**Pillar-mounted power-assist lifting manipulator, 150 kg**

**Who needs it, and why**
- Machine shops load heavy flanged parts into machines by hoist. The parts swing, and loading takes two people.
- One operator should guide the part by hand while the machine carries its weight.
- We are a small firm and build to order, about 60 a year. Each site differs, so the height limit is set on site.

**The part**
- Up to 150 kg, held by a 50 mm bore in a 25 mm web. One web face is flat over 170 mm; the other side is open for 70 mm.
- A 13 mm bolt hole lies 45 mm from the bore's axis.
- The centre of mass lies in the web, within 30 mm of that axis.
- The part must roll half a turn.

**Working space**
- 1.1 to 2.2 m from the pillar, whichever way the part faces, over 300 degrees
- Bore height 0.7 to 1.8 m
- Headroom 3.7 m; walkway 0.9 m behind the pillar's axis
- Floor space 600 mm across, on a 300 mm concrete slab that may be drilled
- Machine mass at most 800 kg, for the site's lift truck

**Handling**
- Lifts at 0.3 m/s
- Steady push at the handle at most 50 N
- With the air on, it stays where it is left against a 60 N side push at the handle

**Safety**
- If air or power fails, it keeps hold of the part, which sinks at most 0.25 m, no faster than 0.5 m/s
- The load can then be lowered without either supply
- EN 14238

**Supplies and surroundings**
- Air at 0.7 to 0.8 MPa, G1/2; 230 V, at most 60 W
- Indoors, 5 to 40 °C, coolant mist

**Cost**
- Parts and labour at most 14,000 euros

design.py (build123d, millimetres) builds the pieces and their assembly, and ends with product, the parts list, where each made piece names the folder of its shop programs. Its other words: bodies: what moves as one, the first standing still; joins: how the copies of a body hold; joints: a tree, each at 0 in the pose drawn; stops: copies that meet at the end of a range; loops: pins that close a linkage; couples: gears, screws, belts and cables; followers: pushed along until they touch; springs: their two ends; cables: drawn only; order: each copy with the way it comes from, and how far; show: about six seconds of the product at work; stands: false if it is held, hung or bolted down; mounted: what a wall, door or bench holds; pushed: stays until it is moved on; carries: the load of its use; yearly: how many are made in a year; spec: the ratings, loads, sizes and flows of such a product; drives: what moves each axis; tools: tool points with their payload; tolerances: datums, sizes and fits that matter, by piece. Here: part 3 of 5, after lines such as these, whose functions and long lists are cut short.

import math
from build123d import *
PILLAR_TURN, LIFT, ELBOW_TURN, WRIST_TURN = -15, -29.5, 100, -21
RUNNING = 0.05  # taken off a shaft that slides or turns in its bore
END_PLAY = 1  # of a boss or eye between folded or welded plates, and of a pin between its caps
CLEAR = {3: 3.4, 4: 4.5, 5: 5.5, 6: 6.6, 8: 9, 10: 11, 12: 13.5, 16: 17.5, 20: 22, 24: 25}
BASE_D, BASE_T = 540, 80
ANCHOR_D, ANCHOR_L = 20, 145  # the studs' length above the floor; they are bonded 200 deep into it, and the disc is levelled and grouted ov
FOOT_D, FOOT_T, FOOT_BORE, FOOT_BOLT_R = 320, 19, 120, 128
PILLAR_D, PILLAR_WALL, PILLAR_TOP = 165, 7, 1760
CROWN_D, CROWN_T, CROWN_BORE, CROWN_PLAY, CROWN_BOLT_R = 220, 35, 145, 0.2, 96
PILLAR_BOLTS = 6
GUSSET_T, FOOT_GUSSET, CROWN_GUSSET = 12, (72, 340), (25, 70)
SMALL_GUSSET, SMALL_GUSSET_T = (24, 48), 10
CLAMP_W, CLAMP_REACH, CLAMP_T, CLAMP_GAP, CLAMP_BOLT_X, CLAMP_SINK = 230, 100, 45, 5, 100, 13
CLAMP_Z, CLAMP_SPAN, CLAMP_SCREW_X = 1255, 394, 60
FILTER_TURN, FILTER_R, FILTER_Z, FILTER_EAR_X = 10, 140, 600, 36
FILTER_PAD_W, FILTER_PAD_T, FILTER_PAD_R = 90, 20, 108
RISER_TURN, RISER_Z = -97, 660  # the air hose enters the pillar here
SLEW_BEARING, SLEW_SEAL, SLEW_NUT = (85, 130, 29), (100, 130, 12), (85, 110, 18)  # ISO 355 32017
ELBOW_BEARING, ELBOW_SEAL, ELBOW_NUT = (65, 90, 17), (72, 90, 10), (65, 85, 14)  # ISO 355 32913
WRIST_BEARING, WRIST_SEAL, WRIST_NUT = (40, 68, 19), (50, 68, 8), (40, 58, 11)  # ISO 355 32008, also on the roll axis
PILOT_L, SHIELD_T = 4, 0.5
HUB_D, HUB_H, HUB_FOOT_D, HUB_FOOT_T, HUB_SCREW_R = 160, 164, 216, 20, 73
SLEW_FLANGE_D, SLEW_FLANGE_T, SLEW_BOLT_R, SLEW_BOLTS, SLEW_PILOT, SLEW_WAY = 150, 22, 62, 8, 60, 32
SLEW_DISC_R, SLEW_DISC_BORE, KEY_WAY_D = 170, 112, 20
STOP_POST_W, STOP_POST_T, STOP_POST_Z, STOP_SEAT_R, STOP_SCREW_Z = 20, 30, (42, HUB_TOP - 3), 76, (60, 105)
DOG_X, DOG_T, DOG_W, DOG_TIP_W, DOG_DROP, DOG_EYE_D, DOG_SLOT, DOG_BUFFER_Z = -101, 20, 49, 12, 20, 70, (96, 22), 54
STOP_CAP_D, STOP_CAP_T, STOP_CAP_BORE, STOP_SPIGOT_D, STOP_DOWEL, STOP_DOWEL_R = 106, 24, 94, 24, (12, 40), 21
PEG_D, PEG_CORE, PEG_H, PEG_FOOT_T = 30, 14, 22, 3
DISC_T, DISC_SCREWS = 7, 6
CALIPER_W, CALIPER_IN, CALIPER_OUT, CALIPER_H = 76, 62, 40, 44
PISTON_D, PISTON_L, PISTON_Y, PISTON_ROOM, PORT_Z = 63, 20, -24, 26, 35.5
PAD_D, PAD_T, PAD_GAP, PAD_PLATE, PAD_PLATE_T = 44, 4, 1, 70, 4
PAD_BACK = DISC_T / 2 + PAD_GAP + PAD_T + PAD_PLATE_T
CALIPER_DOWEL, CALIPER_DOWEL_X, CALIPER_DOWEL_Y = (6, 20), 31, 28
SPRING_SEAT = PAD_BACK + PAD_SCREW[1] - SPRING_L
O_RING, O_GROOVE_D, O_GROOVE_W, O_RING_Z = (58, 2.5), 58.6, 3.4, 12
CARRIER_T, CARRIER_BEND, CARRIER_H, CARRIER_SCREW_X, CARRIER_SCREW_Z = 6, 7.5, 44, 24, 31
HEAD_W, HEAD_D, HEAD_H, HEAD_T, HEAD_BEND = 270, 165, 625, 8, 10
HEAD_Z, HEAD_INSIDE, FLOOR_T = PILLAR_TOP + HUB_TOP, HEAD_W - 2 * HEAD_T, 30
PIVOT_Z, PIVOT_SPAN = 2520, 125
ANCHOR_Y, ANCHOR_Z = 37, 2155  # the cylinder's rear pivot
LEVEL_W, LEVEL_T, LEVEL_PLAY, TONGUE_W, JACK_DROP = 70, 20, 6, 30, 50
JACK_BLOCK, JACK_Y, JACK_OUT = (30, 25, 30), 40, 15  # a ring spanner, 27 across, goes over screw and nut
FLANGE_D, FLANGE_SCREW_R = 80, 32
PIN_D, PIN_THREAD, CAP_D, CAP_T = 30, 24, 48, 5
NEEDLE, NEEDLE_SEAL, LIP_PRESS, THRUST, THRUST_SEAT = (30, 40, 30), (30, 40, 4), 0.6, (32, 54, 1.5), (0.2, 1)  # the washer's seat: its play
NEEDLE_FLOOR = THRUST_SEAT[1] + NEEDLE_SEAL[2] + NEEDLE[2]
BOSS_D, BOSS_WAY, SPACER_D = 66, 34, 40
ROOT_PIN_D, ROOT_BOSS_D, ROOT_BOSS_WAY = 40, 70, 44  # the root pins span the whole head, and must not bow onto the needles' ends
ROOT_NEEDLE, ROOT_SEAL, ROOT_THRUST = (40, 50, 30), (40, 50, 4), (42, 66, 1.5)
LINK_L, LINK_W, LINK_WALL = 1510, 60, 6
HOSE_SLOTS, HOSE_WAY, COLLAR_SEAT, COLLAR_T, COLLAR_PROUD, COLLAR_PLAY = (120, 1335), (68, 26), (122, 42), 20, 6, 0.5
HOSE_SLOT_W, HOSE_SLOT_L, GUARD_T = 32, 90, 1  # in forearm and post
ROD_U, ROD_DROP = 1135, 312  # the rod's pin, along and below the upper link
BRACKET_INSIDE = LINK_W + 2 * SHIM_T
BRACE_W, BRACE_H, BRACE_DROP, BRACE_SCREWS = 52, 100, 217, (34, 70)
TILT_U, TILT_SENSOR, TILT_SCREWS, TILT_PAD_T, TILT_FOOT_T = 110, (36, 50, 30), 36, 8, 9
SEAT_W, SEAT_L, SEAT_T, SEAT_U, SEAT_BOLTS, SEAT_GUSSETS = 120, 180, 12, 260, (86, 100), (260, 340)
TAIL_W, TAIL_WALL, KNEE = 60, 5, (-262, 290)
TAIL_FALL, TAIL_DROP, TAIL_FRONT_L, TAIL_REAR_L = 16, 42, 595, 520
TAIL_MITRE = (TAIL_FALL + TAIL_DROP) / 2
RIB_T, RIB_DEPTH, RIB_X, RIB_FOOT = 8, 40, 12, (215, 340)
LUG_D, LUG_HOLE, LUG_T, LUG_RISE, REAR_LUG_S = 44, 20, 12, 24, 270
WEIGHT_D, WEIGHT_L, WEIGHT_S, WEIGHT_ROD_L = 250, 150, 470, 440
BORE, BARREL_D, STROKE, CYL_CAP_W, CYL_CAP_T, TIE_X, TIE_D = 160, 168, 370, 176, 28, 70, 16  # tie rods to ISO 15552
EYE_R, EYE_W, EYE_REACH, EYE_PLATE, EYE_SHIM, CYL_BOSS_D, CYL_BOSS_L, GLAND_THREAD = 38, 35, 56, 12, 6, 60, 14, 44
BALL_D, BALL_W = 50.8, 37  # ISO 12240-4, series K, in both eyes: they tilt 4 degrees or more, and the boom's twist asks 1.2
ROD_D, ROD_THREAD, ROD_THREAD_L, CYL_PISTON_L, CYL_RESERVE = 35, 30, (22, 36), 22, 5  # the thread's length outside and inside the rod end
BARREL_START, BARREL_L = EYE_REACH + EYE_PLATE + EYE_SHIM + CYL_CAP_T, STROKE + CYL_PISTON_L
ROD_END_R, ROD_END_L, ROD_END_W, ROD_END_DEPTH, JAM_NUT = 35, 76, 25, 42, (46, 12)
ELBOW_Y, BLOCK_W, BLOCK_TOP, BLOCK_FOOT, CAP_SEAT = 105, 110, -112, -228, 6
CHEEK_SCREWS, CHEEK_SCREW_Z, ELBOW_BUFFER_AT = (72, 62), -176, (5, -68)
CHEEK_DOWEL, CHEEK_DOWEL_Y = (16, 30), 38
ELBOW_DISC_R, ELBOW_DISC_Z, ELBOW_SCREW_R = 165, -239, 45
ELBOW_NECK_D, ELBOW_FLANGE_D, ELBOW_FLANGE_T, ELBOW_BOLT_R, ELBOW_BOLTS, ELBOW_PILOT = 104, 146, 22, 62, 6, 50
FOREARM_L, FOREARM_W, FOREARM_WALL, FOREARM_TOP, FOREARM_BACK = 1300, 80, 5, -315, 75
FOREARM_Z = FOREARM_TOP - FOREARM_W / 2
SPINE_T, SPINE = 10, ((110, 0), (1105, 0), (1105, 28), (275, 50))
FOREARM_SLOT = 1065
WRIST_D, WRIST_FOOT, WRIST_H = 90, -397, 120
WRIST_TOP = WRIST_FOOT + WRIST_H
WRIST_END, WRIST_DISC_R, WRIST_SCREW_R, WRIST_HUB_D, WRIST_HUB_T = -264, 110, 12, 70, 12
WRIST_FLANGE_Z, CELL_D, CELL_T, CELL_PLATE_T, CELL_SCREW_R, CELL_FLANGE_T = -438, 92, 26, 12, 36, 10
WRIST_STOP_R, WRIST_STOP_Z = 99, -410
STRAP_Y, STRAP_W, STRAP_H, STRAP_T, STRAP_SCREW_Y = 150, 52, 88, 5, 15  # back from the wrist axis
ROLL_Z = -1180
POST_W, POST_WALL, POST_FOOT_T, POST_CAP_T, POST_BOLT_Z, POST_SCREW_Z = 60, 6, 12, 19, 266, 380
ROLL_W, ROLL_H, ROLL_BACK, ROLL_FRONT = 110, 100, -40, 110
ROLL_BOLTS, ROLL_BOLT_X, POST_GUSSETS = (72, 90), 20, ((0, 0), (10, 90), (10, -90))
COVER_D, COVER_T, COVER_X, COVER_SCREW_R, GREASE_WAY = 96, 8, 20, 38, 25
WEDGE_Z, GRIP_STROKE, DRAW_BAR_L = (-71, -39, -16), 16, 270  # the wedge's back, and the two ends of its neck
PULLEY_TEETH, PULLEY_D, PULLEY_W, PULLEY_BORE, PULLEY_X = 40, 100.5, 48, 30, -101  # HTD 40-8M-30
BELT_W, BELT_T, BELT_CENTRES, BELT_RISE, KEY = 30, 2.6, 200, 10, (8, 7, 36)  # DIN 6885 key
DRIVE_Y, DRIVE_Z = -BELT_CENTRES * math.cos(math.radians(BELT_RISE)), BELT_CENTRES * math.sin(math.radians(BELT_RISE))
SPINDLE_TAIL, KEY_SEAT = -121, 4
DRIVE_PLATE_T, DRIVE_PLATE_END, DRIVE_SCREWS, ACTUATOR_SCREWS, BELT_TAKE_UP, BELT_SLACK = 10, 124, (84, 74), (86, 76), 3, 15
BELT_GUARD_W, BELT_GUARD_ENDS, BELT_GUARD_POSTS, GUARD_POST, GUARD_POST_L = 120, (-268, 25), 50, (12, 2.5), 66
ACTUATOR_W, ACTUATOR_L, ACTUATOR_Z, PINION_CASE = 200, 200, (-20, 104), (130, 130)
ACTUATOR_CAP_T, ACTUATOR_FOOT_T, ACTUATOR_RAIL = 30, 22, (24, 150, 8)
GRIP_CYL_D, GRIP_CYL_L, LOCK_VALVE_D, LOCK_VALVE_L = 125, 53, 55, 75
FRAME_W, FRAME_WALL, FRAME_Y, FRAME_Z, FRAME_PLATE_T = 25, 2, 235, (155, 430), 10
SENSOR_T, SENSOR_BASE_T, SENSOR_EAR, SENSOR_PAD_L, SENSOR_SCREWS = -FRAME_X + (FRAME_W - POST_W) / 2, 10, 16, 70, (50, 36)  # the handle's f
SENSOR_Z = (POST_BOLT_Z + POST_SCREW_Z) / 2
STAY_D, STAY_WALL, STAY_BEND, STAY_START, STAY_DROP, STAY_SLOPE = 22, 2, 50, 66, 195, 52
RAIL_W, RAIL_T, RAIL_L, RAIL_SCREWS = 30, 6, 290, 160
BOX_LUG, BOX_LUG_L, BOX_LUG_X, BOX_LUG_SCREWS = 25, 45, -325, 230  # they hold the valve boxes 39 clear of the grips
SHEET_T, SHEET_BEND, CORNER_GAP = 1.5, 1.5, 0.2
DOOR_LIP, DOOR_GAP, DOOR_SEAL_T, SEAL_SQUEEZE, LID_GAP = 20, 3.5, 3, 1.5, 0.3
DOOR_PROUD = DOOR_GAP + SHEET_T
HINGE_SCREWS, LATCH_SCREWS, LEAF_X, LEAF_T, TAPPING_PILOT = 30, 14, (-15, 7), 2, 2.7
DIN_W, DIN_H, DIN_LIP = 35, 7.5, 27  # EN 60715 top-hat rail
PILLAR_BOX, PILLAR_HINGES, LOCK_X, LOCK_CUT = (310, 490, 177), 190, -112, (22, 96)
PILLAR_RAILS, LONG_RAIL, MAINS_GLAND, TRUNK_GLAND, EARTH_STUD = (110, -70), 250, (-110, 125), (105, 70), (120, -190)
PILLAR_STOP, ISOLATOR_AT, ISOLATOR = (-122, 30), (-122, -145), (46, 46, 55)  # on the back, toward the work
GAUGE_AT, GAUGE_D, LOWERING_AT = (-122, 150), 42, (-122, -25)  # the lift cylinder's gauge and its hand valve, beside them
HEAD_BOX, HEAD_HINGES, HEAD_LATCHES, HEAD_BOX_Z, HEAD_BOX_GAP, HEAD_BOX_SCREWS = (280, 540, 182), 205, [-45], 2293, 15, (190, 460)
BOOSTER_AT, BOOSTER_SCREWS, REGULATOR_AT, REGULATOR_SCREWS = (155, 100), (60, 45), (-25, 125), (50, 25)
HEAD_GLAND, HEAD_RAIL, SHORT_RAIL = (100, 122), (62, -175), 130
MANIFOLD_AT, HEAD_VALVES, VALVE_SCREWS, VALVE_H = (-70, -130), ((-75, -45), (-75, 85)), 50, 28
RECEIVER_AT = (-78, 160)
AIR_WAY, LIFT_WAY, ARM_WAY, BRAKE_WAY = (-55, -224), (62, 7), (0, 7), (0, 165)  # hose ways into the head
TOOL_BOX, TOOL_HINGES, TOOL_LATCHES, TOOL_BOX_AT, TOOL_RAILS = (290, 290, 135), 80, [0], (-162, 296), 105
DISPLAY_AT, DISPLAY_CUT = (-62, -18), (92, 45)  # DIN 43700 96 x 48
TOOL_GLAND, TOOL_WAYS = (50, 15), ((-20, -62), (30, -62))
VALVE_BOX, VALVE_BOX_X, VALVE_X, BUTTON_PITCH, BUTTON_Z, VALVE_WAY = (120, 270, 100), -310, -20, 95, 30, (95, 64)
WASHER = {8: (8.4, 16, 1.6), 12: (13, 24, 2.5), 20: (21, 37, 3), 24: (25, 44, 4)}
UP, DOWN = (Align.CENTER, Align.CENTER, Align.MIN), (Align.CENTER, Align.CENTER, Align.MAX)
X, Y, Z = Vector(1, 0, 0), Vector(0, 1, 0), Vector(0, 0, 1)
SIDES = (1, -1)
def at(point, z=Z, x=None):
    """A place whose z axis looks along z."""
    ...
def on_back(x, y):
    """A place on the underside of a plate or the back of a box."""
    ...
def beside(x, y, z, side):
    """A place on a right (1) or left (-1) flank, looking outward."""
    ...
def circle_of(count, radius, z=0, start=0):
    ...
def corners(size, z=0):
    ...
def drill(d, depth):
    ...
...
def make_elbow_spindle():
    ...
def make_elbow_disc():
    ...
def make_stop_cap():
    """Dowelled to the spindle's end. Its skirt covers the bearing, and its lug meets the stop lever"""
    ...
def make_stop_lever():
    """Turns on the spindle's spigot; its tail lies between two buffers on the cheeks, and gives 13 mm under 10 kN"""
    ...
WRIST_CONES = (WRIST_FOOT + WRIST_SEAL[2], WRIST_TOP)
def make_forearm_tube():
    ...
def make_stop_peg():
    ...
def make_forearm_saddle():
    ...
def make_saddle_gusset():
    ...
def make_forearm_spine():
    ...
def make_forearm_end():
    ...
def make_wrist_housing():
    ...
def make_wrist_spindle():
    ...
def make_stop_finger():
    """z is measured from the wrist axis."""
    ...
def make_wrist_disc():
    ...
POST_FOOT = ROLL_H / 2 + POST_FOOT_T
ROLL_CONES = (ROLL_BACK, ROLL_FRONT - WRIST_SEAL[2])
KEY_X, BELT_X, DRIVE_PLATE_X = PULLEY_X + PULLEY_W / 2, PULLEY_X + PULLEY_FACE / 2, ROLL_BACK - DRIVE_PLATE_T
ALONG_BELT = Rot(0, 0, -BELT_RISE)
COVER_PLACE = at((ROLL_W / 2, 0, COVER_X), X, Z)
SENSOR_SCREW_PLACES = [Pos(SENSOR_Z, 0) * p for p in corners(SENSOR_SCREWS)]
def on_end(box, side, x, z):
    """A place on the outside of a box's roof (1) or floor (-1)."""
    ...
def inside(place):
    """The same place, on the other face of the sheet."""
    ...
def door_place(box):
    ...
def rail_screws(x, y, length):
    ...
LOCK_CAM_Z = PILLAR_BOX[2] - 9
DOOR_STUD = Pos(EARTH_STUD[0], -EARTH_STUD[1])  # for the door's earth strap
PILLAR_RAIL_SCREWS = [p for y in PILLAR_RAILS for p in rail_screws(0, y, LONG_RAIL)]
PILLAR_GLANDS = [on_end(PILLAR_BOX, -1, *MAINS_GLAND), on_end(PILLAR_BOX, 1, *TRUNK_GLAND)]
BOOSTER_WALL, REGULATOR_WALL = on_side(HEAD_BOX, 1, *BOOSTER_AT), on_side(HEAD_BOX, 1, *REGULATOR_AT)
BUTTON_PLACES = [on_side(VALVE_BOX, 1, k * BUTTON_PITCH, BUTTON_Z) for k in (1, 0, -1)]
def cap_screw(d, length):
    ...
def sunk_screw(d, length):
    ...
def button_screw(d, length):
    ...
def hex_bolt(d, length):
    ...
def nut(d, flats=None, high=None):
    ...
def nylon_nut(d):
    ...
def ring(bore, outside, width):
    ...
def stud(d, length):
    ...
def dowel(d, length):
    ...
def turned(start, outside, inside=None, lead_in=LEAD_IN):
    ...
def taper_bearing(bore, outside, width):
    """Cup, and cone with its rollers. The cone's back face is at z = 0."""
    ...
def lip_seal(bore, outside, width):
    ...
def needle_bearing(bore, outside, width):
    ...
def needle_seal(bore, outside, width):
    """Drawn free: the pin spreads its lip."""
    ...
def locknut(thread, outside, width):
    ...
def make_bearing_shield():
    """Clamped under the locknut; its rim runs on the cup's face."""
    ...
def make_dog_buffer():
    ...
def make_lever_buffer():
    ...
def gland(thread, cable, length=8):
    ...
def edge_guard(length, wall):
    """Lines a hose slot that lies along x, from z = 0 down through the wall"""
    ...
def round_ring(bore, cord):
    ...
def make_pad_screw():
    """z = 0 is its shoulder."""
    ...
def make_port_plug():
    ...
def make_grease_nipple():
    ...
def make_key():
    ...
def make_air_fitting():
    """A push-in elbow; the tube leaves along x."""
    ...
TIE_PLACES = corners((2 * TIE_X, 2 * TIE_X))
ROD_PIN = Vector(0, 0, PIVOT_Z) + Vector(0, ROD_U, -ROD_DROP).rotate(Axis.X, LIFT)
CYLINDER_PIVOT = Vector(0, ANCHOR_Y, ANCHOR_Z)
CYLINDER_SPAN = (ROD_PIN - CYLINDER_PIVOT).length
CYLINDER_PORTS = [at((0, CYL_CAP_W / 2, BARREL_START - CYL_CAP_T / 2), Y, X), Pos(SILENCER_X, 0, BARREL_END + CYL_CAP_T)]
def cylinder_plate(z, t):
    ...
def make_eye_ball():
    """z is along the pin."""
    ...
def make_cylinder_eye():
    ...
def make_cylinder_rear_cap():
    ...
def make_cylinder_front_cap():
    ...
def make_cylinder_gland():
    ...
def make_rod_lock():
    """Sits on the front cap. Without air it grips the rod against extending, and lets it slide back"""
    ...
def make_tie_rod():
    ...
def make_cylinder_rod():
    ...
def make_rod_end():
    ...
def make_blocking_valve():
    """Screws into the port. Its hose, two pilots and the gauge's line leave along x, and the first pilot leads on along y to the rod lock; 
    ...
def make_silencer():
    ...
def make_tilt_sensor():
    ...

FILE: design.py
def make_belt():
    """Drawn without its teeth"""
    with BuildPart() as belt:
        with BuildSketch():
            with Locations((DRIVE_Y / 2, DRIVE_Z / 2)):
                SlotCenterToCenter(BELT_CENTRES, PULLEY_D + 2 * BELT_T, rotation=-BELT_RISE)
                SlotCenterToCenter(BELT_CENTRES, PULLEY_D, rotation=-BELT_RISE, mode=Mode.SUBTRACT)
        extrude(amount=BELT_W / 2, both=True)
    return belt.part


ACTUATOR_PORTS = [at((-ACTUATOR_W / 2 + 18, ACTUATOR_Z[0], z), -Y) for z in (20, 55)]


def actuator_profile(z):
    low, high = ACTUATOR_Z
    with BuildSketch(Plane.XY.offset(z)) as profile:
        with Locations((0, (low + high) / 2)):
            Rectangle(ACTUATOR_W, high - low)
        chamfer(profile.vertices().group_by(Axis.Y)[-1], 34)
    return profile.sketch


def make_actuator_case():
    """The rack cylinders lie in the extruded case, over the round pinion housing."""
    with BuildPart() as case:
        extrude(actuator_profile(0), ACTUATOR_L - ACTUATOR_CAP_T)
        with Locations([(s * ACTUATOR_W / 2, y) for s in SIDES for y in (8, 42)] + [(s * 40, ACTUATOR_Z[1]) for s in SIDES]):
            Box(8, 8, ACTUATOR_L, align=UP, mode=Mode.SUBTRACT)  # slots for the end switches
        Cylinder(PINION_CASE[0] / 2, ACTUATOR_FOOT_T, align=UP)
        with Locations(ACTUATOR_PORTS):
            Cylinder(7, 14, align=UP)
        with Locations(at((0, 0, 0), -Z, X)):
            drill(PULLEY_BORE + RUNNING, PINION_CASE[1] - 20)
            with Locations(corners(ACTUATOR_SCREWS)):
                drill(8, 18)
    return case.part


def make_actuator_cap():
    with BuildPart() as cap:
        extrude(actuator_profile(ACTUATOR_L), -ACTUATOR_CAP_T)
        chamfer(cap.edges().filter_by(Plane.XY), 1.5)
        with Locations([Pos(0, ACTUATOR_Z[1] / 3) * p for p in corners((ACTUATOR_W - 50, 70), ACTUATOR_L)]):
            drill(14, 8)
            add(Pos(0, 0, -8) * cap_screw(8, 16))
    return cap.part


def make_actuator_cover():
    with BuildPart() as cover:
        with Locations((0, 0, ACTUATOR_FOOT_T)):
            Cylinder(PINION_CASE[0] / 2, PINION_CASE[1] - ACTUATOR_FOOT_T, align=UP)
        chamfer(cover.edges().sort_by(Axis.Z)[-1], 3)
        split(bisect_by=Plane.XZ.offset(-ACTUATOR_Z[0]), keep=Keep.TOP)
    return cover.part


def make_actuator_rail():
    width, length, height = ACTUATOR_RAIL
    with BuildPart() as rail:
        with Locations(at((0, ACTUATOR_Z[1], ACTUATOR_L - length / 2 - 10), Y, X)):
            Box(width, length, height, align=UP)
            with Locations([(0, s * (length - width) / 2, height) for s in SIDES]):
                add(button_screw(6, 6))
    return rail.part


def make_actuator_shaft():
    seat = PULLEY_X - ROLL_BACK
    with BuildPart() as shaft:
        revolve(half_section(seat, [(PULLEY_BORE, seat + PULLEY_W), (PULLEY_BORE + 10, -RUNNING), (PULLEY_BORE, PINION_CASE[1] - 21)]), Axis.Z)
        with Locations(at((0, PULLEY_BORE / 2 - KEY_SEAT, seat + PULLEY_W / 2), Y, Z)):
            add(make_key())
        with Locations(at((0, 0, seat), -Z)):
            drill(12, PIN_THREAD)
    return shaft.part


GRIP_CYL_BACK = SPINDLE_TAIL - GRIP_CYL_L
GRIP_ROD = (SPINDLE_TAIL - GRIP_STROKE, 24, 28)  # front face, diameter, length
LOCK_VALVE_PORTS = [at((0, LOCK_VALVE_D / 2 - 2, GRIP_CYL_BACK - z), Y) for z in (18, 38, 58)]  # two hoses, and the plug of the end switch


def make_grip_cylinder():
    floor = GRIP_ROD[0] - GRIP_ROD[2]
    return turned(GRIP_CYL_BACK, [(GRIP_CYL_D, SPINDLE_TAIL), (2 * PULLEY_BORE, PULLEY_X)], [(0, floor), (GRIP_ROD[1] + RUNNING, SPINDLE_TAIL - 2), (PULLEY_BORE, PULLEY_X)], lead_in=1)


def make_grip_rod():
    front, d, length = GRIP_ROD
    return turned(front - length, [(d, front)], [(0, front - 22), (12, front)])


def make_grip_lock_valve():
    with BuildPart() as valve:
        revolve(half_section(GRIP_CYL_BACK - LOCK_VALVE_L, [(LOCK_VALVE_D, GRIP_CYL_BACK)], lead_in=3), Axis.Z)
        with Locations(LOCK_VALVE_PORTS):
            Cylinder(7, 14, align=UP)
    return valve.part


def make_load_cell():
    with BuildPart() as cell:
        revolve(half_section(0, [(CELL_D, CELL_FLANGE_T), (CELL_D - 3, CELL_T - CELL_FLANGE_T), (CELL_D, CELL_T)]), Axis.Z)
        with Locations(circle_of(4, CELL_SCREW_R, CELL_T, 45)):
            drill(8, 15)
        with Locations(circle_of(4, CELL_SCREW_R, CELL_T)):
            CounterBoreHole(CLEAR[8] / 2, 7, CELL_T - CELL_FLANGE_T)
    return cell.part


def make_handle_sensor():
    """Its base is bolted to the post, and its pad carries the frame. x is measured up from the roll axis"""
    with BuildPart() as sensor:
        for length, t in ((POST_SCREW_Z - POST_BOLT_Z + 2 * SENSOR_EAR, SENSOR_BASE_T), (SENSOR_PAD_L, SENSOR_T)):
            with BuildSketch():
                with Locations((SENSOR_Z, 0)):
                    RectangleRounded(length, POST_W, 5)
            extrude(amount=t)
        for z, d in ((POST_BOLT_Z, 12), (POST_SCREW_Z, 6)):
            with Locations((z, 0)):
                Hole(CLEAR[d] / 2)
        with Locations([Pos(0, 0, SENSOR_T) * p for p in SENSOR_SCREW_PLACES]):
            drill(8, 18)
    return sensor.part


# ---------------------------------------------------------------- Air and electrical gear

FILTER_PORT_X, FILTER_PORT_Z, COUPLING_Z = 44, -30, -170


def make_filter_regulator():
    """Its ears are at z = 0; the gauge looks along -y."""
    back = FILTER_R - FILTER_PAD_R
    with BuildPart() as unit:
        with BuildSketch(Plane.XY.offset(-55)):
            RectangleRounded(54, 56, 6)
        extrude(amount=65)
        revolve(half_section(-190, [(14, -170), (48, -55)], lead_in=4), Axis.Z)  # bowl and drain
        with Locations((0, back, 0)):
            Box(FILTER_PAD_W, 4, FILTER_PAD_T, align=(Align.CENTER, Align.MAX, Align.CENTER))
        with Locations([at((s * FILTER_EAR_X, back, 0), Y) for s in SIDES]):
            drill(CLEAR[6], 4)
        with Locations(at((0, -28, FILTER_PORT_Z), -Y)):
            Cylinder(21, 20, align=UP)  # gauge
        with Locations(at((0, 0, FILTER_PORT_Z), X)):
            Cylinder(12, 2 * FILTER_PORT_X + 24)
        with Locations((FILTER_PORT_X, 0, FILTER_PORT_Z)):
            Cylinder(11, FILTER_PORT_Z - COUPLING_Z, align=DOWN)  # G1/2 shut-off and quick coupling
        with Locations((-FILTER_PORT_X, 0, FILTER_PORT_Z)):
            Cylinder(10, 22, align=UP)
    return unit.part


def make_filter_knob():
    with BuildPart() as knob:
        revolve(half_section(10, [(52, 30), (44, 80)], lead_in=3), Axis.Z)
        with Locations(circle_of(12, 23, 40)):
            Cylinder(2.5, 40, align=UP, mode=Mode.SUBTRACT)
    return knob.part


def air_unit(size, screws, thread, ports):
    """A valve body on z = 0, tapped from below, with push-in ports (x, y, diameter) on top."""
    with BuildPart() as unit:
        with BuildSketch():
            RectangleRounded(*size[:2], 4)
        extrude(amount=size[2])
        for x, y, d in ports:
            with Locations((x, y, size[2])):
                Cylinder(d / 2 + 3, PORT_H, align=UP)
        with Locations([p * Rot(180, 0, 0) for p in screws]):
            drill(thread, 10)
    return unit.part


PORT_H = 10
TWO_SCREWS = [Pos(s * VALVE_SCREWS / 2, 0) for s in SIDES]
BOOSTER, BOOSTER_PORTS = (80, 76, 62), {"in": (-22, -18, 12), "out": (22, -18, 12), "pilot": (0, 20, 6)}
REGULATOR, REGULATOR_PORTS = (62, 110, 50), {"in": (-15, -38, 6), "out": (15, 38, 6), "plug": (15, -38, 6)}
MANIFOLD, MANIFOLD_PORTS = (120, 60, 30), {"in": (15, -16, 12), "booster": (45, 16, 12), "regulator": (20, 16, 6), "arm": (0, 16, 6), "block": (-20, 16, 6), "brake": (-45, 16, 6), "plug": (45, -16, 6)}
VALVE, VALVE_PORTS = (100, 28, VALVE_H), {"plug": (-38, 0, 6), "in": (-16, 0, 6), "a": (8, 0, 6), "b": (30, 0, 6)}
RECEIVER, RECEIVER_PORTS = (100, 100, 120), {"in": (-20, -25, 6), "out": (20, -25, 6), "cock": (0, 25, 10)}


def make_booster():
    with BuildPart() as booster:
        add(air_unit(BOOSTER, corners(BOOSTER_SCREWS), 5, BOOSTER_PORTS.values()))
        with Locations(at((0, BOOSTER[1] / 2, BOOSTER[2] / 2), Y)):
            Cone(30, 20, 36, align=UP)  # diaphragm bonnet
    return booster.part


def make_pilot_regulator():
    return air_unit(REGULATOR, corners(REGULATOR_SCREWS), 5, REGULATOR_PORTS.values())


def make_air_manifold():
    return air_unit(MANIFOLD, TWO_SCREWS, 4, MANIFOLD_PORTS.values())


def make_solenoid_valve():
    return air_unit(VALVE, TWO_SCREWS, 4, VALVE_PORTS.values())


def make_air_receiver():
    with BuildPart() as receiver:
        add(air_unit(RECEIVER, TWO_SCREWS, 4, RECEIVER_PORTS.values()))
        Cylinder(RECEIVER[0] / 2 - 1, RECEIVER[2] + PORT_H, align=UP, mode=Mode.INTERSECT)
        with BuildSketch(Plane.XY.offset(RECEIVER[2] + PORT_H)):
            with Locations(RECEIVER_PORTS["cock"][:2]):
                SlotOverall(32, 6)  # the dump cock's handle
        extrude(amount=10)
    return receiver.part


def top_hat():
    with BuildSketch(Plane.YZ) as section:
        half = [(DIN_LIP / 2, 0), (DIN_LIP / 2, DIN_H - 1), (DIN_W / 2, DIN_H - 1), (DIN_W / 2, DIN_H), (DIN_LIP / 2 - 1, DIN_H), (DIN_LIP / 2 - 1, 1)]
        Polygon(*half, *[(-y, z) for y, z in half[::-1]], align=None)
    return section.sketch


def din_rail(length):
    with BuildPart() as rail:
        extrude(top_hat(), length / 2, both=True)
        with Locations(rail_screws(0, 0, length)):
            Hole(CLEAR[5] / 2)
    return rail.part


TERMINAL_Z = 30


def din_device(width, height, depth):
    """A housing with a row of terminals along its top and its bottom; its foot clips over the rail's lips."""
    with BuildPart() as device:
        with BuildSketch(Plane.YZ):
            half = [(DIN_LIP / 2 + 1, DIN_H - 1), (DIN_LIP / 2 + 1, 3), (height / 2, 3), (height / 2, 0.7 * depth), (height / 2 - 12, 0.7 * depth), (height / 2 - 12, depth)]
            Polygon((DIN_W / 2, DIN_H), (DIN_W / 2, DIN_H - 1), *half, *[(-y, z) for y, z in half[::-1]], (-DIN_W / 2, DIN_H - 1), (-DIN_W / 2, DIN_H), align=None)
        extrude(amount=width / 2, both=True)
        with Locations((0, 0, 0.7 * depth)):
            with GridLocations(9, height - 12, int(width // 9), 2):
                drill(4, 4)
    return device.part


# x on the rail, and size
BREAKER, SUPPLY, SAFETY_RELAY = (-85, (36, 82, 72)), (-25, (40, 120, 115)), (40, (23, 100, 115))
CONTROLLER, TERMINALS = (-45, (120, 90, 80)), (65, (80, 56, 48))


def make_hinge():
    """Drawn shut, as one piece"""
    return leaves(HINGE_SCREWS + 22, HINGE_SCREWS)


def leaves(length, screws):
    with BuildPart() as fitting:
        with BuildSketch(Plane.XZ):
            Polygon((LEAF_X[0] - 7, 0), (-1, 0), (-1, DOOR_PROUD), (LEAF_X[1] + 6, DOOR_PROUD), (LEAF_X[1] + 6, DOOR_PROUD + LEAF_T), (-4, DOOR_PROUD + LEAF_T),
                    (-4, LEAF_T), (LEAF_X[0] - 7, LEAF_T), align=None)
            with Locations((-4.5, DOOR_PROUD)):
                Circle(4)
        extrude(amount=length / 2, both=True)
        with Locations([(x, s * screws / 2) for x in LEAF_X for s in SIDES]):
            Hole(2)
    return fitting.part


def make_latch():
    """Drawn shut, as one piece"""
    with BuildPart() as latch:
        add(leaves(LATCH_SCREWS + 12, LATCH_SCREWS))
        with BuildSketch(Plane.XZ):
            Polygon((-52, 5), (-24, 1), (-2, DOOR_PROUD + 1), (10, DOOR_PROUD + 1), (10, 13), (-20, 14), (-52, 8), align=None)
        extrude(amount=3, both=True)
    return latch.part

def make_door_lock():
    """z is out of the door."""
    cam = LOCK_CAM_Z - PILLAR_BOX[2] - DOOR_SEAL_T - SHEET_T
    with BuildPart() as lock:
        with BuildSketch():
            RectangleRounded(LOCK_CUT[0] + 6, LOCK_CUT[1] + 14, 5)
        extrude(amount=4)
        with BuildSketch(Plane.XY.offset(4)):
            with Locations((0, 14)):
                RectangleRounded(16, 66, 4)
            with Locations((0, -36)):
                Circle(8)
        extrude(amount=3)
        Box(*LOCK_CUT, -cam - 1.5, align=DOWN)
    return lock.part


def make_lock_cam():
    with BuildPart() as cam:
        with Locations((LOCK_CUT[0] / 2, 0, LOCK_CAM_Z)):
            Box(PILLAR_BOX[0] / 2 + LOCK_X + LOCK_CUT[0] / 2 + 1, 20, 3, align=(Align.MAX, Align.CENTER, Align.CENTER))
    return cam.part


def door_seal(box):
    """Drawn free: the box's rim sinks into it by a third."""
    with BuildPart() as seal:
        with BuildSketch(Plane.XY.offset(box[2] - SEAL_SQUEEZE)):
            RectangleRounded(box[0] + 3, box[1] + 3, 2)
            Rectangle(box[0] - 14, box[1] - 14, mode=Mode.SUBTRACT)
        extrude(amount=DOOR_SEAL_T + SEAL_SQUEEZE)
    return seal.part


def make_display():
    with BuildPart() as display:
        Box(DISPLAY_CUT[0] + 4, DISPLAY_CUT[1] + 3, 6, align=UP)
        Box(*DISPLAY_CUT, 70, align=DOWN)
        with Locations((0, 2, 6)):
            Box(72, 24, 1, align=DOWN, mode=Mode.SUBTRACT)
    return display.part


def panel_clip(cut):
    """Slides over a unit from behind, and holds it to the door."""
    with BuildPart() as clip:
        with BuildSketch(Plane.XY.offset(-SHEET_T)):
            Rectangle(cut[0] + 6, cut[1] + 6)
            Rectangle(*cut, mode=Mode.SUBTRACT)
        extrude(amount=-5)
    return clip.part


BUTTON_DEPTH = 36


def make_push_button():
    return turned(-BUTTON_DEPTH, [(22, 0), (29, 8), (22, 11)])


def make_stop_button():
    return turned(-BUTTON_DEPTH, [(22, 0), (29, 8), (18, 16), (38, 28)], lead_in=1.5)


def make_lowering_valve():
    """Its button lies in a guard, against a chance knock."""
    return turned(-BUTTON_DEPTH, [(22, 0), (29, 14)], [(0, 9), (22, 14)])


def make_cylinder_gauge():
    return turned(-BUTTON_DEPTH, [(22, 0), (GAUGE_D, 24)], [(0, 22), (GAUGE_D - 5, 24)])


def make_isolator_knob():
    with BuildPart() as knob:
        revolve(half_section(-12, [(22, 0), (ISOLATOR[0], 12)]), Axis.Z)
        with BuildSketch(Plane.XY.offset(12)):
            SlotOverall(ISOLATOR[0] - 4, 10)
        extrude(amount=16)
    return knob.part


def make_isolator():
    with BuildPart() as switch:
        Box(*ISOLATOR, align=UP)
        with Locations(on_back(0, 0)):
            drill(22, 14)
    return switch.part


def make_tube_plug():
    grip = FRAME_W - 2 * FRAME_WALL + 0.08
    with BuildPart() as plug:
        with BuildSketch():
            RectangleRounded(FRAME_W, FRAME_W, 2 * FRAME_WALL)
        extrude(amount=2)
        with BuildSketch():
            RectangleRounded(grip, grip, FRAME_WALL)
        extrude(amount=-10)
    return plug.part


# ---------------------------------------------------------------- Where the links stand

FLIP = Rot(180, 0, 0)
WORLD = Location()
PILLAR = Rot(0, 0, PILLAR_TURN)
HUB = PILLAR * Pos(0, 0, PILLAR_TOP)
FILTER = PILLAR * Rot(0, 0, FILTER_TURN) * Pos(0, -FILTER_R, FILTER_Z)
HOSE_GLAND = PILLAR * Rot(0, 0, RISER_TURN) * at((PILLAR_D / 2, 0, RISER_Z), X)
PILLAR_BOX_FRAME = PILLAR * at((0, -CLAMP_REACH, CLAMP_Z), -Y, X)
UPPER, LOWER = (Pos(0, 0, z) * Rot(LIFT, 0, 0) for z in (PIVOT_Z, PIVOT_Z - PIVOT_SPAN))
CYLINDER = at(CYLINDER_PIVOT, ROD_PIN - CYLINDER_PIVOT, -X)
TIP = Pos((UPPER * Pos(0, LINK_L, 0)).position)
ELBOW = TIP * Pos(0, ELBOW_Y, 0)
FOREARM = ELBOW * Rot(0, 0, ELBOW_TURN)
WRIST = FOREARM * Pos(0, FOREARM_L, 0)
POST = WRIST * Rot(0, 0, WRIST_TURN - 90)
TOOL = POST * Pos(0, 0, ROLL_Z)
ROLL = TOOL * at((0, 0, 0), X, Y)
DRIVE = ROLL * Pos(DRIVE_Y, DRIVE_Z, 0)
TOOL_BOX_FRAME = TOOL * at((TOOL_BOX_AT[0], -FRAME_Y - FRAME_W / 2 - RAIL_T, TOOL_BOX_AT[1]), -Y, X)
VALVE_BOX_FRAMES = [TOOL * at((VALVE_BOX_X, s * (FRAME_Y - STAY_D / 2 - BOX_LUG), (sum(FRAME_Z) / 2 - STAY_DROP)), -Y * s, -X) for s in SIDES]
CALIPERS = [Rot(0, 0, 180) * Pos(0, SLEW_DISC_R, SLEW_CALIPER_Z), ELBOW * Pos(0, ELBOW_DISC_R, ELBOW_CALIPER_Z), WRIST * Rot(0, 0, 180) * Pos(0, WRIST_DISC_R, WRIST_END + DISC_T / 2)]
HALVES = CALIPERS + [c * Rot(0, 180, 0) for c in CALIPERS]
SPRING_SEATS = [half * p * Pos(0, 0, SPRING_SEAT) for half in HALVES for p in PAD_SCREWS]
STRAP = HALVES[5] * Pos(0, 0, CALIPER_H)
CARRIERS = [CALIPERS[0] * Pos(0, HEAD_D / 2 - SLEW_DISC_R, CALIPER_H), CALIPERS[1] * Pos(0, BLOCK_W / 2 - ELBOW_DISC_R, CALIPER_H)]
KNEE_FRAME = UPPER * Pos(0, *KNEE)
WEIGHT_AXIS = UPPER * Pos(0, *tuple(on_tail(-WEIGHT_S, 0))[:2])
CLAMPS = [PILLAR * Pos(0, 0, CLAMP_Z + s * CLAMP_SPAN / 2) for s in SIDES]
HEAD_PINS = [Pos(0, 0, PIVOT_Z), Pos(0, 0, PIVOT_Z - PIVOT_SPAN), Pos(CYLINDER_PIVOT)]
TIP_PINS = [TIP, TIP * Pos(0, 0, -PIVOT_SPAN)]
PINS = [(p, HEAD_PIN_SPAN) for p in HEAD_PINS] + [(p, TIP_PIN_SPAN) for p in TIP_PINS] + [(Pos(ROD_PIN), ROD_PIN_SPAN)]
ACROSS = at((0, 0, 0), X, Y)
BOSSES = [frame * Pos(0, u, 0) * Rot(turn, 0, 0) for frame, u, turn in ((UPPER, 0, 0), (LOWER, 0, 60), (UPPER, LINK_L, -90), (LOWER, LINK_L, 180))]  # turned so that a grease gun reaches each nipple
BOSS_ENDS = [frame * beside(length / 2, 0, 0, s) for frame, length in zip(BOSSES, (ROOT_BOSS_L, ROOT_BOSS_L, TIP_BOSS_L, TIP_BOSS_L)) for s in SIDES]
TILT = UPPER * Pos(0, TILT_U, LINK_W / 2 + TILT_PAD_T)
COLLARS = [frame * at((COLLAR_PLAY / 2, u, -LINK_W / 2 - COLLAR_PROUD), Z, Y) for frame in (UPPER, LOWER) for u in HOSE_SLOTS]
SENSOR = TOOL * at((-POST_W / 2, 0, 0), -X, Z)
DOG, PEG = Pos(DOG_X, 0, HEAD_Z), WRIST * Pos(0, -WRIST_STOP_R, FOREARM_TOP - FOREARM_W) * FLIP
BELT_GUARD = ROLL * ALONG_BELT * Pos(0, 0, DRIVE_PLATE_X - GUARD_POST_L - SHEET_T)
DOOR_STUD_FRAME = PILLAR_BOX_FRAME * door_place(PILLAR_BOX) * DOOR_STUD
EARTH_POINTS = [PILLAR_BOX_FRAME * inside(on_back(*EARTH_STUD)), DOOR_STUD_FRAME * Pos(0, 0, SHEET_T)]
JACKS = [at((s * (HEAD_W / 2 + JACK_OUT), 0, PIVOT_Z - PIVOT_SPAN - JACK_DROP), Y * k, Z) for s in SIDES for k in SIDES]
BOXES = [(PILLAR_BOX_FRAME, PILLAR_BOX, PILLAR_HINGES, []), (HEAD_BOX_FRAME, HEAD_BOX, HEAD_HINGES, HEAD_LATCHES), (TOOL_BOX_FRAME, TOOL_BOX, TOOL_HINGES, TOOL_LATCHES)]
PILLAR_RAIL_FRAMES = [PILLAR_BOX_FRAME * Pos(0, y, SHEET_T) for y in PILLAR_RAILS]
HEAD_RAIL_FRAME = HEAD_BOX_FRAME * Pos(*HEAD_RAIL, SHEET_T)
RAIL_SCREW_PLACES = [PILLAR_BOX_FRAME * p for p in PILLAR_RAIL_SCREWS] + [HEAD_BOX_FRAME * p for p in rail_screws(*HEAD_RAIL, SHORT_RAIL)]
WIDE_GLANDS = [PILLAR_BOX_FRAME * PILLAR_GLANDS[1], HEAD_BOX_FRAME * on_end(HEAD_BOX, -1, *HEAD_GLAND), TOOL_BOX_FRAME * on_back(*TOOL_GLAND), HEAD_BOX_FRAME * on_back(*ARM_WAY)]
FOREARM_END = FOREARM * at((0, -FOREARM_BACK, FOREARM_Z), -Y, X)
BOOSTER_FRAME, REGULATOR_FRAME = HEAD_BOX_FRAME * inside(BOOSTER_WALL), HEAD_BOX_FRAME * inside(REGULATOR_WALL)
MANIFOLD_FRAME, RECEIVER_FRAME = (HEAD_BOX_FRAME * Pos(*p, SHEET_T) for p in (MANIFOLD_AT, RECEIVER_AT))
VALVE_FRAMES = [HEAD_BOX_FRAME * Pos(*p, SHEET_T) for p in HEAD_VALVES] + [frame * Pos(VALVE_X, 0, SHEET_T) * Rot(0, 0, 90 * s) for frame, s in zip(VALVE_BOX_FRAMES, SIDES)]
BUTTONS = [frame * p for frame in VALVE_BOX_FRAMES for p in BUTTON_PLACES]
STOP_BUTTONS, ISOLATOR_FRAME = [BUTTONS.pop(), PILLAR_BOX_FRAME * on_back(*PILLAR_STOP)], PILLAR_BOX_FRAME * on_back(*ISOLATOR_AT)
GAUGE, LOWERING_VALVE = (PILLAR_BOX_FRAME * on_back(*p) for p in (GAUGE_AT, LOWERING_AT))
DOOR_FACE = DOOR_SEAL_T + SHEET_T
BLOCKING_VALVE = CYLINDER * CYLINDER_PORTS[0] * Rot(0, 0, 180)
BRAKE_PORTS = [(0, 0), (0, 45), (1, 90), (1, 90), (0, -90), (0, -90)]  # for each half: the port that is fed, and the turn of its elbow
BRAKE_FITTINGS = [half * CALIPER_PORTS[k] * Rot(0, 0, turn) for half, (k, turn) in zip(HALVES, BRAKE_PORTS)]


def both_sides(x, y=0, z=0, frame=WORLD):
    return [frame * beside(x, y, z, s) for s in SIDES]


def placed(piece, places, frame=WORLD):
    return [frame * place * piece for place in places]


def opposed(frame, seats):
    return [frame * Pos(0, 0, seats[0]), frame * Pos(0, 0, seats[1]) * FLIP]


if __name__ == "__main__":
    slew_cup, slew_cone = taper_bearing(*SLEW_BEARING)
    elbow_cup, elbow_cone = taper_bearing(*ELBOW_BEARING)
    wrist_cup, wrist_cone = taper_bearing(*WRIST_BEARING)
    slew_bearings = opposed(HUB, (-PILOT_L, HUB_H - SLEW_SEAL[2]))
    wrist_bearings = opposed(WRIST, WRIST_CONES) + opposed(ROLL, ROLL_CONES)
    pin_ends = [p for frame, span in PINS for p in both_sides((span + END_PLAY) / 2, frame=frame)] + [DRIVE * Pos(0, 0, PULLEY_X) * FLIP, FOREARM * Pos(0, 0, SPIGOT_TOP)]
    washer_seats, needle_seats, seal_seats = ([end * Pos(0, 0, -depth) for end in BOSS_ENDS] for depth in (THRUST_SEAT[1], NEEDLE_FLOOR, NEEDLE_FLOOR - NEEDLE[2]))
    pistons = [half * Pos(0, PISTON_Y, PAD_BACK) for half in HALVES]
    shields = [POST * Pos(0, 0, WRIST_TOP), ROLL * Pos(0, 0, ROLL_BACK) * FLIP]
    terminals, valve_box_places = din_device(*TERMINALS[1]), lambda places: [frame * p for frame in VALVE_BOX_FRAMES for p in places]

    assembly = Compound(children=[
        PILLAR * make_base_disc(),  # Base disc-1
        PILLAR * Pos(0, 0, BASE_T) * make_foot_flange(),  # Foot flange-1
        PILLAR * Pos(0, 0, BASE_T + FOOT_T) * make_pillar_tube(),  # Pillar tube-1
        HUB * make_crown_flange(),  # Crown flange-1
        *placed(make_foot_gusset(), [p * at((0, GUSSET_T / 2, 0), -Y, X) for p in circle_of(PILLAR_BOLTS, PILLAR_D / 2, BASE_T + FOOT_T)], PILLAR),  # Foot gusset
        *placed(make_crown_gusset(), [p * at((0, -GUSSET_T / 2, 0), Y, X) for p in circle_of(PILLAR_BOLTS, PILLAR_D / 2, -CROWN_T)], HUB),  # Crown gusset
        *placed(stud(ANCHOR_D, ANCHOR_L), [p * FLIP for p in circle_of(PILLAR_BOLTS, FOOT_BOLT_R, 0, 30)], PILLAR),  # Anchor stud
        *placed(ring(*WASHER[ANCHOR_D]), circle_of(PILLAR_BOLTS, FOOT_BOLT_R, BASE_T + FOOT_T, 30), PILLAR),  # Foot washer
        *placed(nut(ANCHOR_D), circle_of(PILLAR_BOLTS, FOOT_BOLT_R, BASE_T + FOOT_T + WASHER[ANCHOR_D][2], 30), PILLAR),  # Anchor nut
        FILTER * Pos(0, FILTER_R, -FILTER_PAD_T / 2) * make_filter_pad(),  # Filter pad-1
        HOSE_GLAND * gland(20, 12),  # Hose gland-1
        FILTER * make_filter_regulator(),  # Filter regulator-1
        FILTER * make_filter_knob(),  # Filter knob-1
        *placed(cap_screw(6, 16), [at((s * FILTER_EAR_X, FILTER_R - FILTER_PAD_R - 4, 0), -Y) for s in SIDES], FILTER),  # Filter screw
        *placed(make_clamp_cap(), [c * Pos(0, 0, -CLAMP_T / 2) for c in CLAMPS]),  # Clamp cap
        *placed(make_clamp_saddle(), [c * Rot(0, 0, 180) * Pos(0, 0, -CLAMP_T / 2) for c in CLAMPS]),  # Clamp saddle
        *placed(cap_screw(12, 120), [c * at((s * CLAMP_BOLT_X, CLAMP_REACH - CLAMP_SINK, 0), Y) for c in CLAMPS for s in SIDES]),  # Clamp screw

        HUB * make_slew_housing(),  # Slew housing-1
        *placed(cap_screw(12, 45), circle_of(PILLAR_BOLTS, CROWN_BOLT_R, HUB_FOOT_T, 30), HUB),  # Hub screw
        *placed(slew_cup, slew_bearings),  # Slew bearing cup
        *placed(slew_cone, slew_bearings),  # Slew bearing cone
        HUB * Pos(0, 0, HUB_H) * FLIP * lip_seal(*SLEW_SEAL),  # Slew seal-1
        Pos(0, 0, PILLAR_TOP) * make_slew_spindle(),  # Slew spindle-1
        HUB * Pos(0, 0, -PILOT_L) * FLIP * locknut(*SLEW_NUT),  # Slew locknut-1
        HUB * Pos(0, 0, HUB_H) * make_slew_disc(),  # Slew disc-1
        *placed(sunk_screw(6, 16), [*[HUB * p for p in circle_of(DISC_SCREWS, HUB_SCREW_R, HUB_H + DISC_T, 30)], *[FOREARM * p for p in circle_of(DISC_SCREWS, ELBOW_SCREW_R, ELBOW_DISC_Z + DISC_T)]]),  # Disc screw
        HUB * Pos(STOP_SEAT_R + STOP_POST_T / 2, 0, 0) * make_stop_post(),  # Stop post-1
        *placed(cap_screw(10, 45), [at((STOP_SEAT_R + STOP_POST_T, 0, z), X) for z in STOP_SCREW_Z], HUB),  # Stop screw
        DOG * ACROSS * Pos(0, 0, -DOG_T / 2) * make_stop_dog(),  # Stop dog-1
        *placed(make_dog_buffer(), [at((0, s * DOG_W / 2, DOG_BUFFER_Z), Y * s) for s in SIDES], DOG),  # Dog buffer
        *placed(make_grease_nipple(), [HUB * at((-HUB_D / 2, 0, HUB_H / 2), -X), ELBOW * at((0, -BLOCK_W / 2, CHEEK_SCREW_Z), -Y), WRIST * at((0, WRIST_D / 2, WRIST_FOOT + WRIST_H / 2), Y),
                                       ROLL * COVER_PLACE * Pos(0, 0, COVER_T), *[frame * ACROSS * boss_nipple(d) for frame, d in zip(BOSSES, (ROOT_BOSS_D, ROOT_BOSS_D, BOSS_D, BOSS_D))]]),  # Grease nipple

        *placed(make_caliper_body(), CALIPERS),  # Caliper body
        *placed(make_caliper_jaw(), HALVES[3:]),  # Caliper jaw
        *placed(make_brake_piston(), pistons),  # Brake piston
        *placed(round_ring(*O_RING), [p * Pos(0, 0, O_RING_Z) for p in pistons]),  # Piston ring
        *placed(make_pad_plate(), [half * Pos(0, 0, PAD_BACK - PAD_PLATE_T) for half in HALVES]),  # Pad plate
        *placed(turned(0, [(PAD_D, PAD_T)], lead_in=0.5), [p * Pos(0, 0, -PAD_PLATE_T - PAD_T) for p in pistons]),  # Brake pad
        *placed(dowel(*CALIPER_DOWEL), [c * p * Pos(0, 0, -CALIPER_DOWEL[1] / 2) for c in CALIPERS for p in CALIPER_DOWELS]),  # Caliper dowel
        *placed(make_pad_spring(), SPRING_SEATS),  # Pad spring
        *placed(make_pad_screw(), [half * p * Pos(0, 0, PAD_BACK) for half in HALVES for p in PAD_SCREWS]),  # Pad screw
        *placed(cap_screw(8, 70), [c * p * Pos(0, 0, CALIPER_H + t) for c, t in zip(CALIPERS, (CARRIER_T, CARRIER_T, 0)) for p in CALIPER_SCREWS]),  # Caliper screw
        *placed(make_air_fitting(), BRAKE_FITTINGS),  # Brake fitting
        *placed(make_port_plug(), [half * CALIPER_PORTS[1 - k] for half, (k, _) in zip(HALVES, BRAKE_PORTS)]),  # Port plug
        CARRIERS[0] * make_slew_carrier(),  # Slew carrier-1
        CARRIERS[1] * make_elbow_carrier(),  # Elbow carrier-1
        STRAP * make_wrist_strap(),  # Wrist strap-1
        *placed(cap_screw(8, 16), [c * at((s * CARRIER_SCREW_X, CARRIER_T, CARRIER_SCREW_Z), Y) for c in CARRIERS for s in SIDES]),  # Carrier screw
        *placed(button_screw(8, 16), CALIPER_SCREWS, STRAP * Pos(0, 0, STRAP_T)),  # Jaw screw
        *placed(button_screw(5, 10), [beside(FOREARM_W / 2 + STRAP_T, k * STRAP_SCREW_Y - STRAP_Y, FOREARM_Z, s) for s in SIDES for k in SIDES], WRIST),  # Strap screw

        HEAD_FRONT * make_head_frame(),  # Head frame-1
        Pos(0, 0, HEAD_Z) * make_head_floor(),  # Head floor-1
        HEAD_BOX_FRAME * Pos(0, 0, -HEAD_BOX_GAP - HEAD_T) * make_head_back(),  # Head back-1
        *placed(cap_screw(12, 50), circle_of(SLEW_BOLTS, SLEW_BOLT_R, HEAD_Z + FLOOR_T, 22.5)),  # Floor screw
        *placed(make_jack_block(), [head_side(k * JACK_Y, PIVOT_Z - PIVOT_SPAN - JACK_DROP, s) * Rot(0, 0, 90) for s in SIDES for k in SIDES]),  # Jack block
        *placed(hex_bolt(12, 55), [p * Pos(0, 0, TONGUE_W / 2 + 55) for p in JACKS]),  # Jack screw
        *placed(nut(12), [p * Pos(0, 0, JACK_Y + JACK_BLOCK[1] / 2) for p in JACKS]),  # Nut M12
        *placed(make_level_plate(), both_sides(HEAD_W / 2, 0, PIVOT_Z)),  # Level plate
        *placed(make_pivot_flange(), both_sides(HEAD_W / 2, ANCHOR_Y, ANCHOR_Z)),  # Pivot flange
        *placed(cap_screw(6, 30), [f * p for f in both_sides(HEAD_W / 2, ANCHOR_Y, ANCHOR_Z) for p in circle_of(4, FLANGE_SCREW_R, LEVEL_T, 45)]),  # Flange screw
        *placed(make_root_pin(), [p * ACROSS for p in HEAD_PINS[:2]]),  # Root pin
        HEAD_PINS[2] * ACROSS * make_head_pin(),  # Head pin-1
        *placed(make_tip_pin(), [p * ACROSS for p in TIP_PINS]),  # Tip pin
        Pos(ROD_PIN) * ACROSS * make_rod_pin(),  # Rod pin-1
        *placed(make_pin_cap(), pin_ends),  # Pin cap
        *placed(hex_bolt(12, 25), [p * Pos(0, 0, CAP_T) for p in pin_ends[:10] + pin_ends[12:]]),  # Pin bolt
        *placed(cap_screw(12, 25), [p * Pos(0, 0, CAP_T) for p in pin_ends[10:12]]),  # Rod pin screw
        *placed(make_rod_spacer(), both_sides((BALL_W + END_PLAY) / 2, frame=Pos(ROD_PIN))),  # Rod spacer
        *placed(ring(*ROOT_THRUST), washer_seats[:4]),  # Root thrust washer
        *placed(needle_bearing(*ROOT_NEEDLE), needle_seats[:4]),  # Root needle bearing
        *placed(needle_seal(*ROOT_SEAL), seal_seats[:4]),  # Root needle seal
        *placed(ring(*THRUST), washer_seats[4:]),  # Thrust washer
        *placed(needle_bearing(*NEEDLE), needle_seats[4:]),  # Needle bearing
        *placed(needle_seal(*NEEDLE_SEAL), seal_seats[4:]),  # Needle seal

        *placed(make_link_tube(), [UPPER, LOWER]),  # Link tube
        *placed(make_hose_collar(), COLLARS),  # Hose collar
        *placed(make_collar_bush(), COLLARS),  # Collar bush
        *placed(make_root_boss(), [p * ACROSS for p in BOSSES[:2]]),  # Root boss
        *placed(make_tip_boss(), [p * ACROSS for p in BOSSES[2:]]),  # Tip boss
        TILT * Pos(0, 0, -TILT_PAD_T) * make_sensor_pad(),  # Sensor pad-1
        TILT * make_tilt_sensor(),  # Tilt sensor-1
        *placed(cap_screw(5, 16), TILT_SCREW_PLACES, TILT * Pos(0, 0, TILT_FOOT_T)),  # Tilt screw
        *placed(make_bracket_shim(), [Pos(x, ROD_U, 0) * ACROSS for x in (LINK_W / 2, -BRACKET_INSIDE / 2)], UPPER),  # Bracket shim
        *placed(make_rod_bracket(), both_sides(BRACKET_INSIDE / 2, ROD_U, frame=UPPER)),  # Rod bracket
        UPPER * Pos(0, ROD_U, -BRACE_DROP) * ACROSS * make_bracket_brace(),  # Bracket brace-1
        *placed(sunk_screw(8, 25), [f * p for f in both_sides(ROD_PIN_SPAN / 2, ROD_U, -BRACE_DROP, UPPER) for p in corners(BRACE_SCREWS)]),  # Sunk screw M8
        *placed(make_tail_seat(), [Pos(0, SEAT_U, LINK_W / 2 + z) for z in (0, SEAT_T)], UPPER),  # Tail seat
        *placed(make_small_gusset(), [*[UPPER * at((s * LINK_W / 2, u - s * SMALL_GUSSET_T / 2, LINK_W / 2), Y * s, X * s) for s in SIDES for u in SEAT_GUSSETS],
                                      *[TOOL * Pos(x, 0, POST_FOOT) * Rot(0, 0, turn) * at((POST_W / 2, SMALL_GUSSET_T / 2, 0), -Y, X) for x, turn in POST_GUSSETS]]),  # Small gusset
        *placed(hex_bolt(12, 40), [Pos(0, SEAT_U, LINK_W / 2 + 2 * SEAT_T) * p for p in corners(SEAT_BOLTS)], UPPER),  # Tail bolt
        *placed(nylon_nut(12), [*[UPPER * Pos(0, SEAT_U, LINK_W / 2) * p * FLIP * Rot(0, 0, 90) for p in corners(SEAT_BOLTS)], TOOL * at((POST_W / 2, 0, POST_BOLT_Z), X)]),  # Lock nut M12
        *placed(make_tail_rib(), [Pos(x, 0, 0) * ACROSS for x in (RIB_X, -RIB_X - RIB_T)], UPPER),  # Tail rib
        KNEE_FRAME * Rot(-TAIL_FALL, 0, 0) * make_tail_front(),  # Tail front-1
        KNEE_FRAME * Rot(TAIL_DROP, 0, 0) * Rot(0, 0, 180) * make_tail_rear(),  # Tail rear-1
        KNEE_FRAME * Rot(TAIL_MITRE - TAIL_FALL, 0, 0) * Pos(-LUG_T / 2, 0, math.hypot(TAIL_W / 2, KNEE_DROP)) * ACROSS * make_lifting_lug(),  # Lifting lug-1
        KNEE_FRAME * Rot(TAIL_DROP, 0, 0) * Pos(-LUG_T / 2, -REAR_LUG_S, TAIL_W / 2) * ACROSS * make_rear_lug(),  # Rear lug-1
        WEIGHT_AXIS * ACROSS * Pos(0, 0, -TAIL_W / 2) * make_tail_sleeve(),  # Tail sleeve-1
        *placed(make_counterweight(), both_sides(TAIL_W / 2, frame=WEIGHT_AXIS)),  # Counterweight
        WEIGHT_AXIS * ACROSS * Pos(0, 0, WEIGHT_ROD_L / 2) * stud(24, WEIGHT_ROD_L),  # Weight rod-1
        *placed(ring(*WASHER[24]), both_sides(TAIL_W / 2 + WEIGHT_L, frame=WEIGHT_AXIS)),  # Weight washer
        *placed(nylon_nut(24), both_sides(TAIL_W / 2 + WEIGHT_L + WASHER[24][2], frame=WEIGHT_AXIS)),  # Weight nut

        CYLINDER * make_cylinder_eye(),  # Cylinder eye-1
        CYLINDER * cylinder_plate(EYE_REACH + EYE_PLATE, EYE_SHIM),  # Cylinder shim-1
        CYLINDER * make_cylinder_rear_cap(),  # Cylinder rear cap-1

        CYLINDER * Pos(0, 0, BARREL_START) * ring(BORE, BARREL_D, BARREL_L),  # Cylinder barrel-1
        CYLINDER * make_cylinder_front_cap(),  # Cylinder front cap-1
        CYLINDER * make_cylinder_gland(),  # Cylinder gland-1
        CYLINDER * make_rod_lock(),  # Rod lock-1
        *placed(make_tie_rod(), TIE_PLACES, CYLINDER),  # Cylinder tie rod
        CYLINDER * make_cylinder_rod(),  # Cylinder rod-1
        CYLINDER * Pos(0, 0, CYLINDER_SPAN - ROD_END_L) * FLIP * nut(ROD_THREAD, *JAM_NUT),  # Jam nut-1
        CYLINDER * Pos(0, 0, CYLINDER_SPAN) * make_rod_end(),  # Rod end-1
        HEAD_PINS[2] * ACROSS * make_eye_ball(),  # Cylinder eye ball-1
        Pos(ROD_PIN) * ACROSS * make_eye_ball(),  # Rod end ball-1
        BLOCKING_VALVE * make_blocking_valve(),  # Blocking valve-1
        CYLINDER * CYLINDER_PORTS[1] * make_silencer(),  # Silencer-1

        TIP * beside(BLOCK_W / 2, 0, 0, 1) * make_right_cheek(),  # Right cheek-1
        TIP * beside(BLOCK_W / 2, 0, 0, -1) * make_left_cheek(),  # Left cheek-1
        *placed(sunk_screw(12, 25), [f * p for f in both_sides(TIP_PIN_SPAN / 2, 0, CHEEK_SCREW_Z, ELBOW) for p in corners(CHEEK_SCREWS)]),  # Cheek screw
        *placed(dowel(*CHEEK_DOWEL), [f * p for f in both_sides(TIP_PIN_SPAN / 2 - CHEEK_DOWEL[1], 0, CHEEK_SCREW_Z, ELBOW) for p in CHEEK_DOWELS]),  # Cheek dowel
        ELBOW * make_elbow_block(),  # Elbow block-1
        *placed(make_lever_buffer(), both_sides(BLOCK_W / 2, *ELBOW_BUFFER_AT, TIP)),  # Lever buffer
        *placed(sunk_screw(8, 20), both_sides(TIP_PIN_SPAN / 2, *ELBOW_BUFFER_AT, TIP)),  # Buffer screw
        *placed(elbow_cup, opposed(ELBOW, ELBOW_CONES)),  # Elbow bearing cup
        *placed(elbow_cone, opposed(ELBOW, ELBOW_CONES)),  # Elbow bearing cone
        ELBOW * Pos(0, 0, BLOCK_FOOT) * lip_seal(*ELBOW_SEAL),  # Elbow seal-1
        FOREARM * make_elbow_spindle(),  # Elbow spindle-1
        ELBOW * Pos(0, 0, ELBOW_CONES[1]) * locknut(*ELBOW_NUT),  # Elbow locknut-1
        *placed(dowel(*STOP_DOWEL), STOP_DOWELS, FOREARM * Pos(0, 0, ELBOW_END - STOP_DOWEL[1] / 2)),  # Stop dowel
        FOREARM * Pos(0, 0, ELBOW_END) * make_stop_cap(),  # Stop cap-1
        ELBOW * Pos(0, 0, ELBOW_END + STOP_CAP_T + END_PLAY / 4) * Rot(0, 0, 180) * make_stop_lever(),  # Stop lever-1
        FOREARM * Pos(0, 0, ELBOW_DISC_Z) * make_elbow_disc(),  # Elbow disc-1
        *placed(cap_screw(12, 40), circle_of(ELBOW_BOLTS, ELBOW_BOLT_R, SADDLE_TOP + ELBOW_FLANGE_T, 30), FOREARM),  # Saddle screw

        FOREARM * Pos(0, 0, FOREARM_Z) * make_forearm_tube(),  # Forearm tube-1
        FOREARM * at((0, FOREARM_SLOT, FOREARM_TOP - FOREARM_W), -Z, Y) * edge_guard(HOSE_SLOT_L, FOREARM_WALL),  # Forearm edge guard-1
        FOREARM * Pos(0, 0, FOREARM_TOP) * make_forearm_saddle(),  # Forearm saddle-1
        *placed(make_saddle_gusset(), [p * at((0, -SPINE_T / 2, 0), Y, X) for p in circle_of(2, FOREARM_W / 2, FOREARM_TOP)], FOREARM),  # Saddle gusset
        FOREARM * Pos(-SPINE_T / 2, 0, FOREARM_TOP) * ACROSS * make_forearm_spine(),  # Forearm spine-1
        FOREARM_END * make_forearm_end(),  # Forearm end-1
        PEG * make_stop_peg(),  # Stop peg-1
        PEG * Pos(0, 0, PEG_FOOT_T) * ring(PEG_CORE, PEG_D, PEG_H),  # Peg sleeve-1
        WRIST * make_wrist_housing(),  # Wrist housing-1
        *placed(wrist_cup, wrist_bearings),  # Wrist bearing cup
        *placed(wrist_cone, wrist_bearings),  # Wrist bearing cone
        *placed(lip_seal(*WRIST_SEAL), [WRIST * Pos(0, 0, WRIST_FOOT), ROLL * Pos(0, 0, ROLL_FRONT) * FLIP]),  # Wrist seal
        *placed(make_bearing_shield(), shields),  # Bearing shield
        *placed(locknut(*WRIST_NUT), [p * Pos(0, 0, SHIELD_T) for p in shields]),  # Wrist locknut
        POST * make_wrist_spindle(),  # Wrist spindle-1
        POST * at((0, 0, WRIST_STOP_Z), -X) * make_stop_finger(),  # Stop finger-1
        POST * Pos(0, 0, WRIST_END) * make_wrist_disc(),  # Wrist disc-1
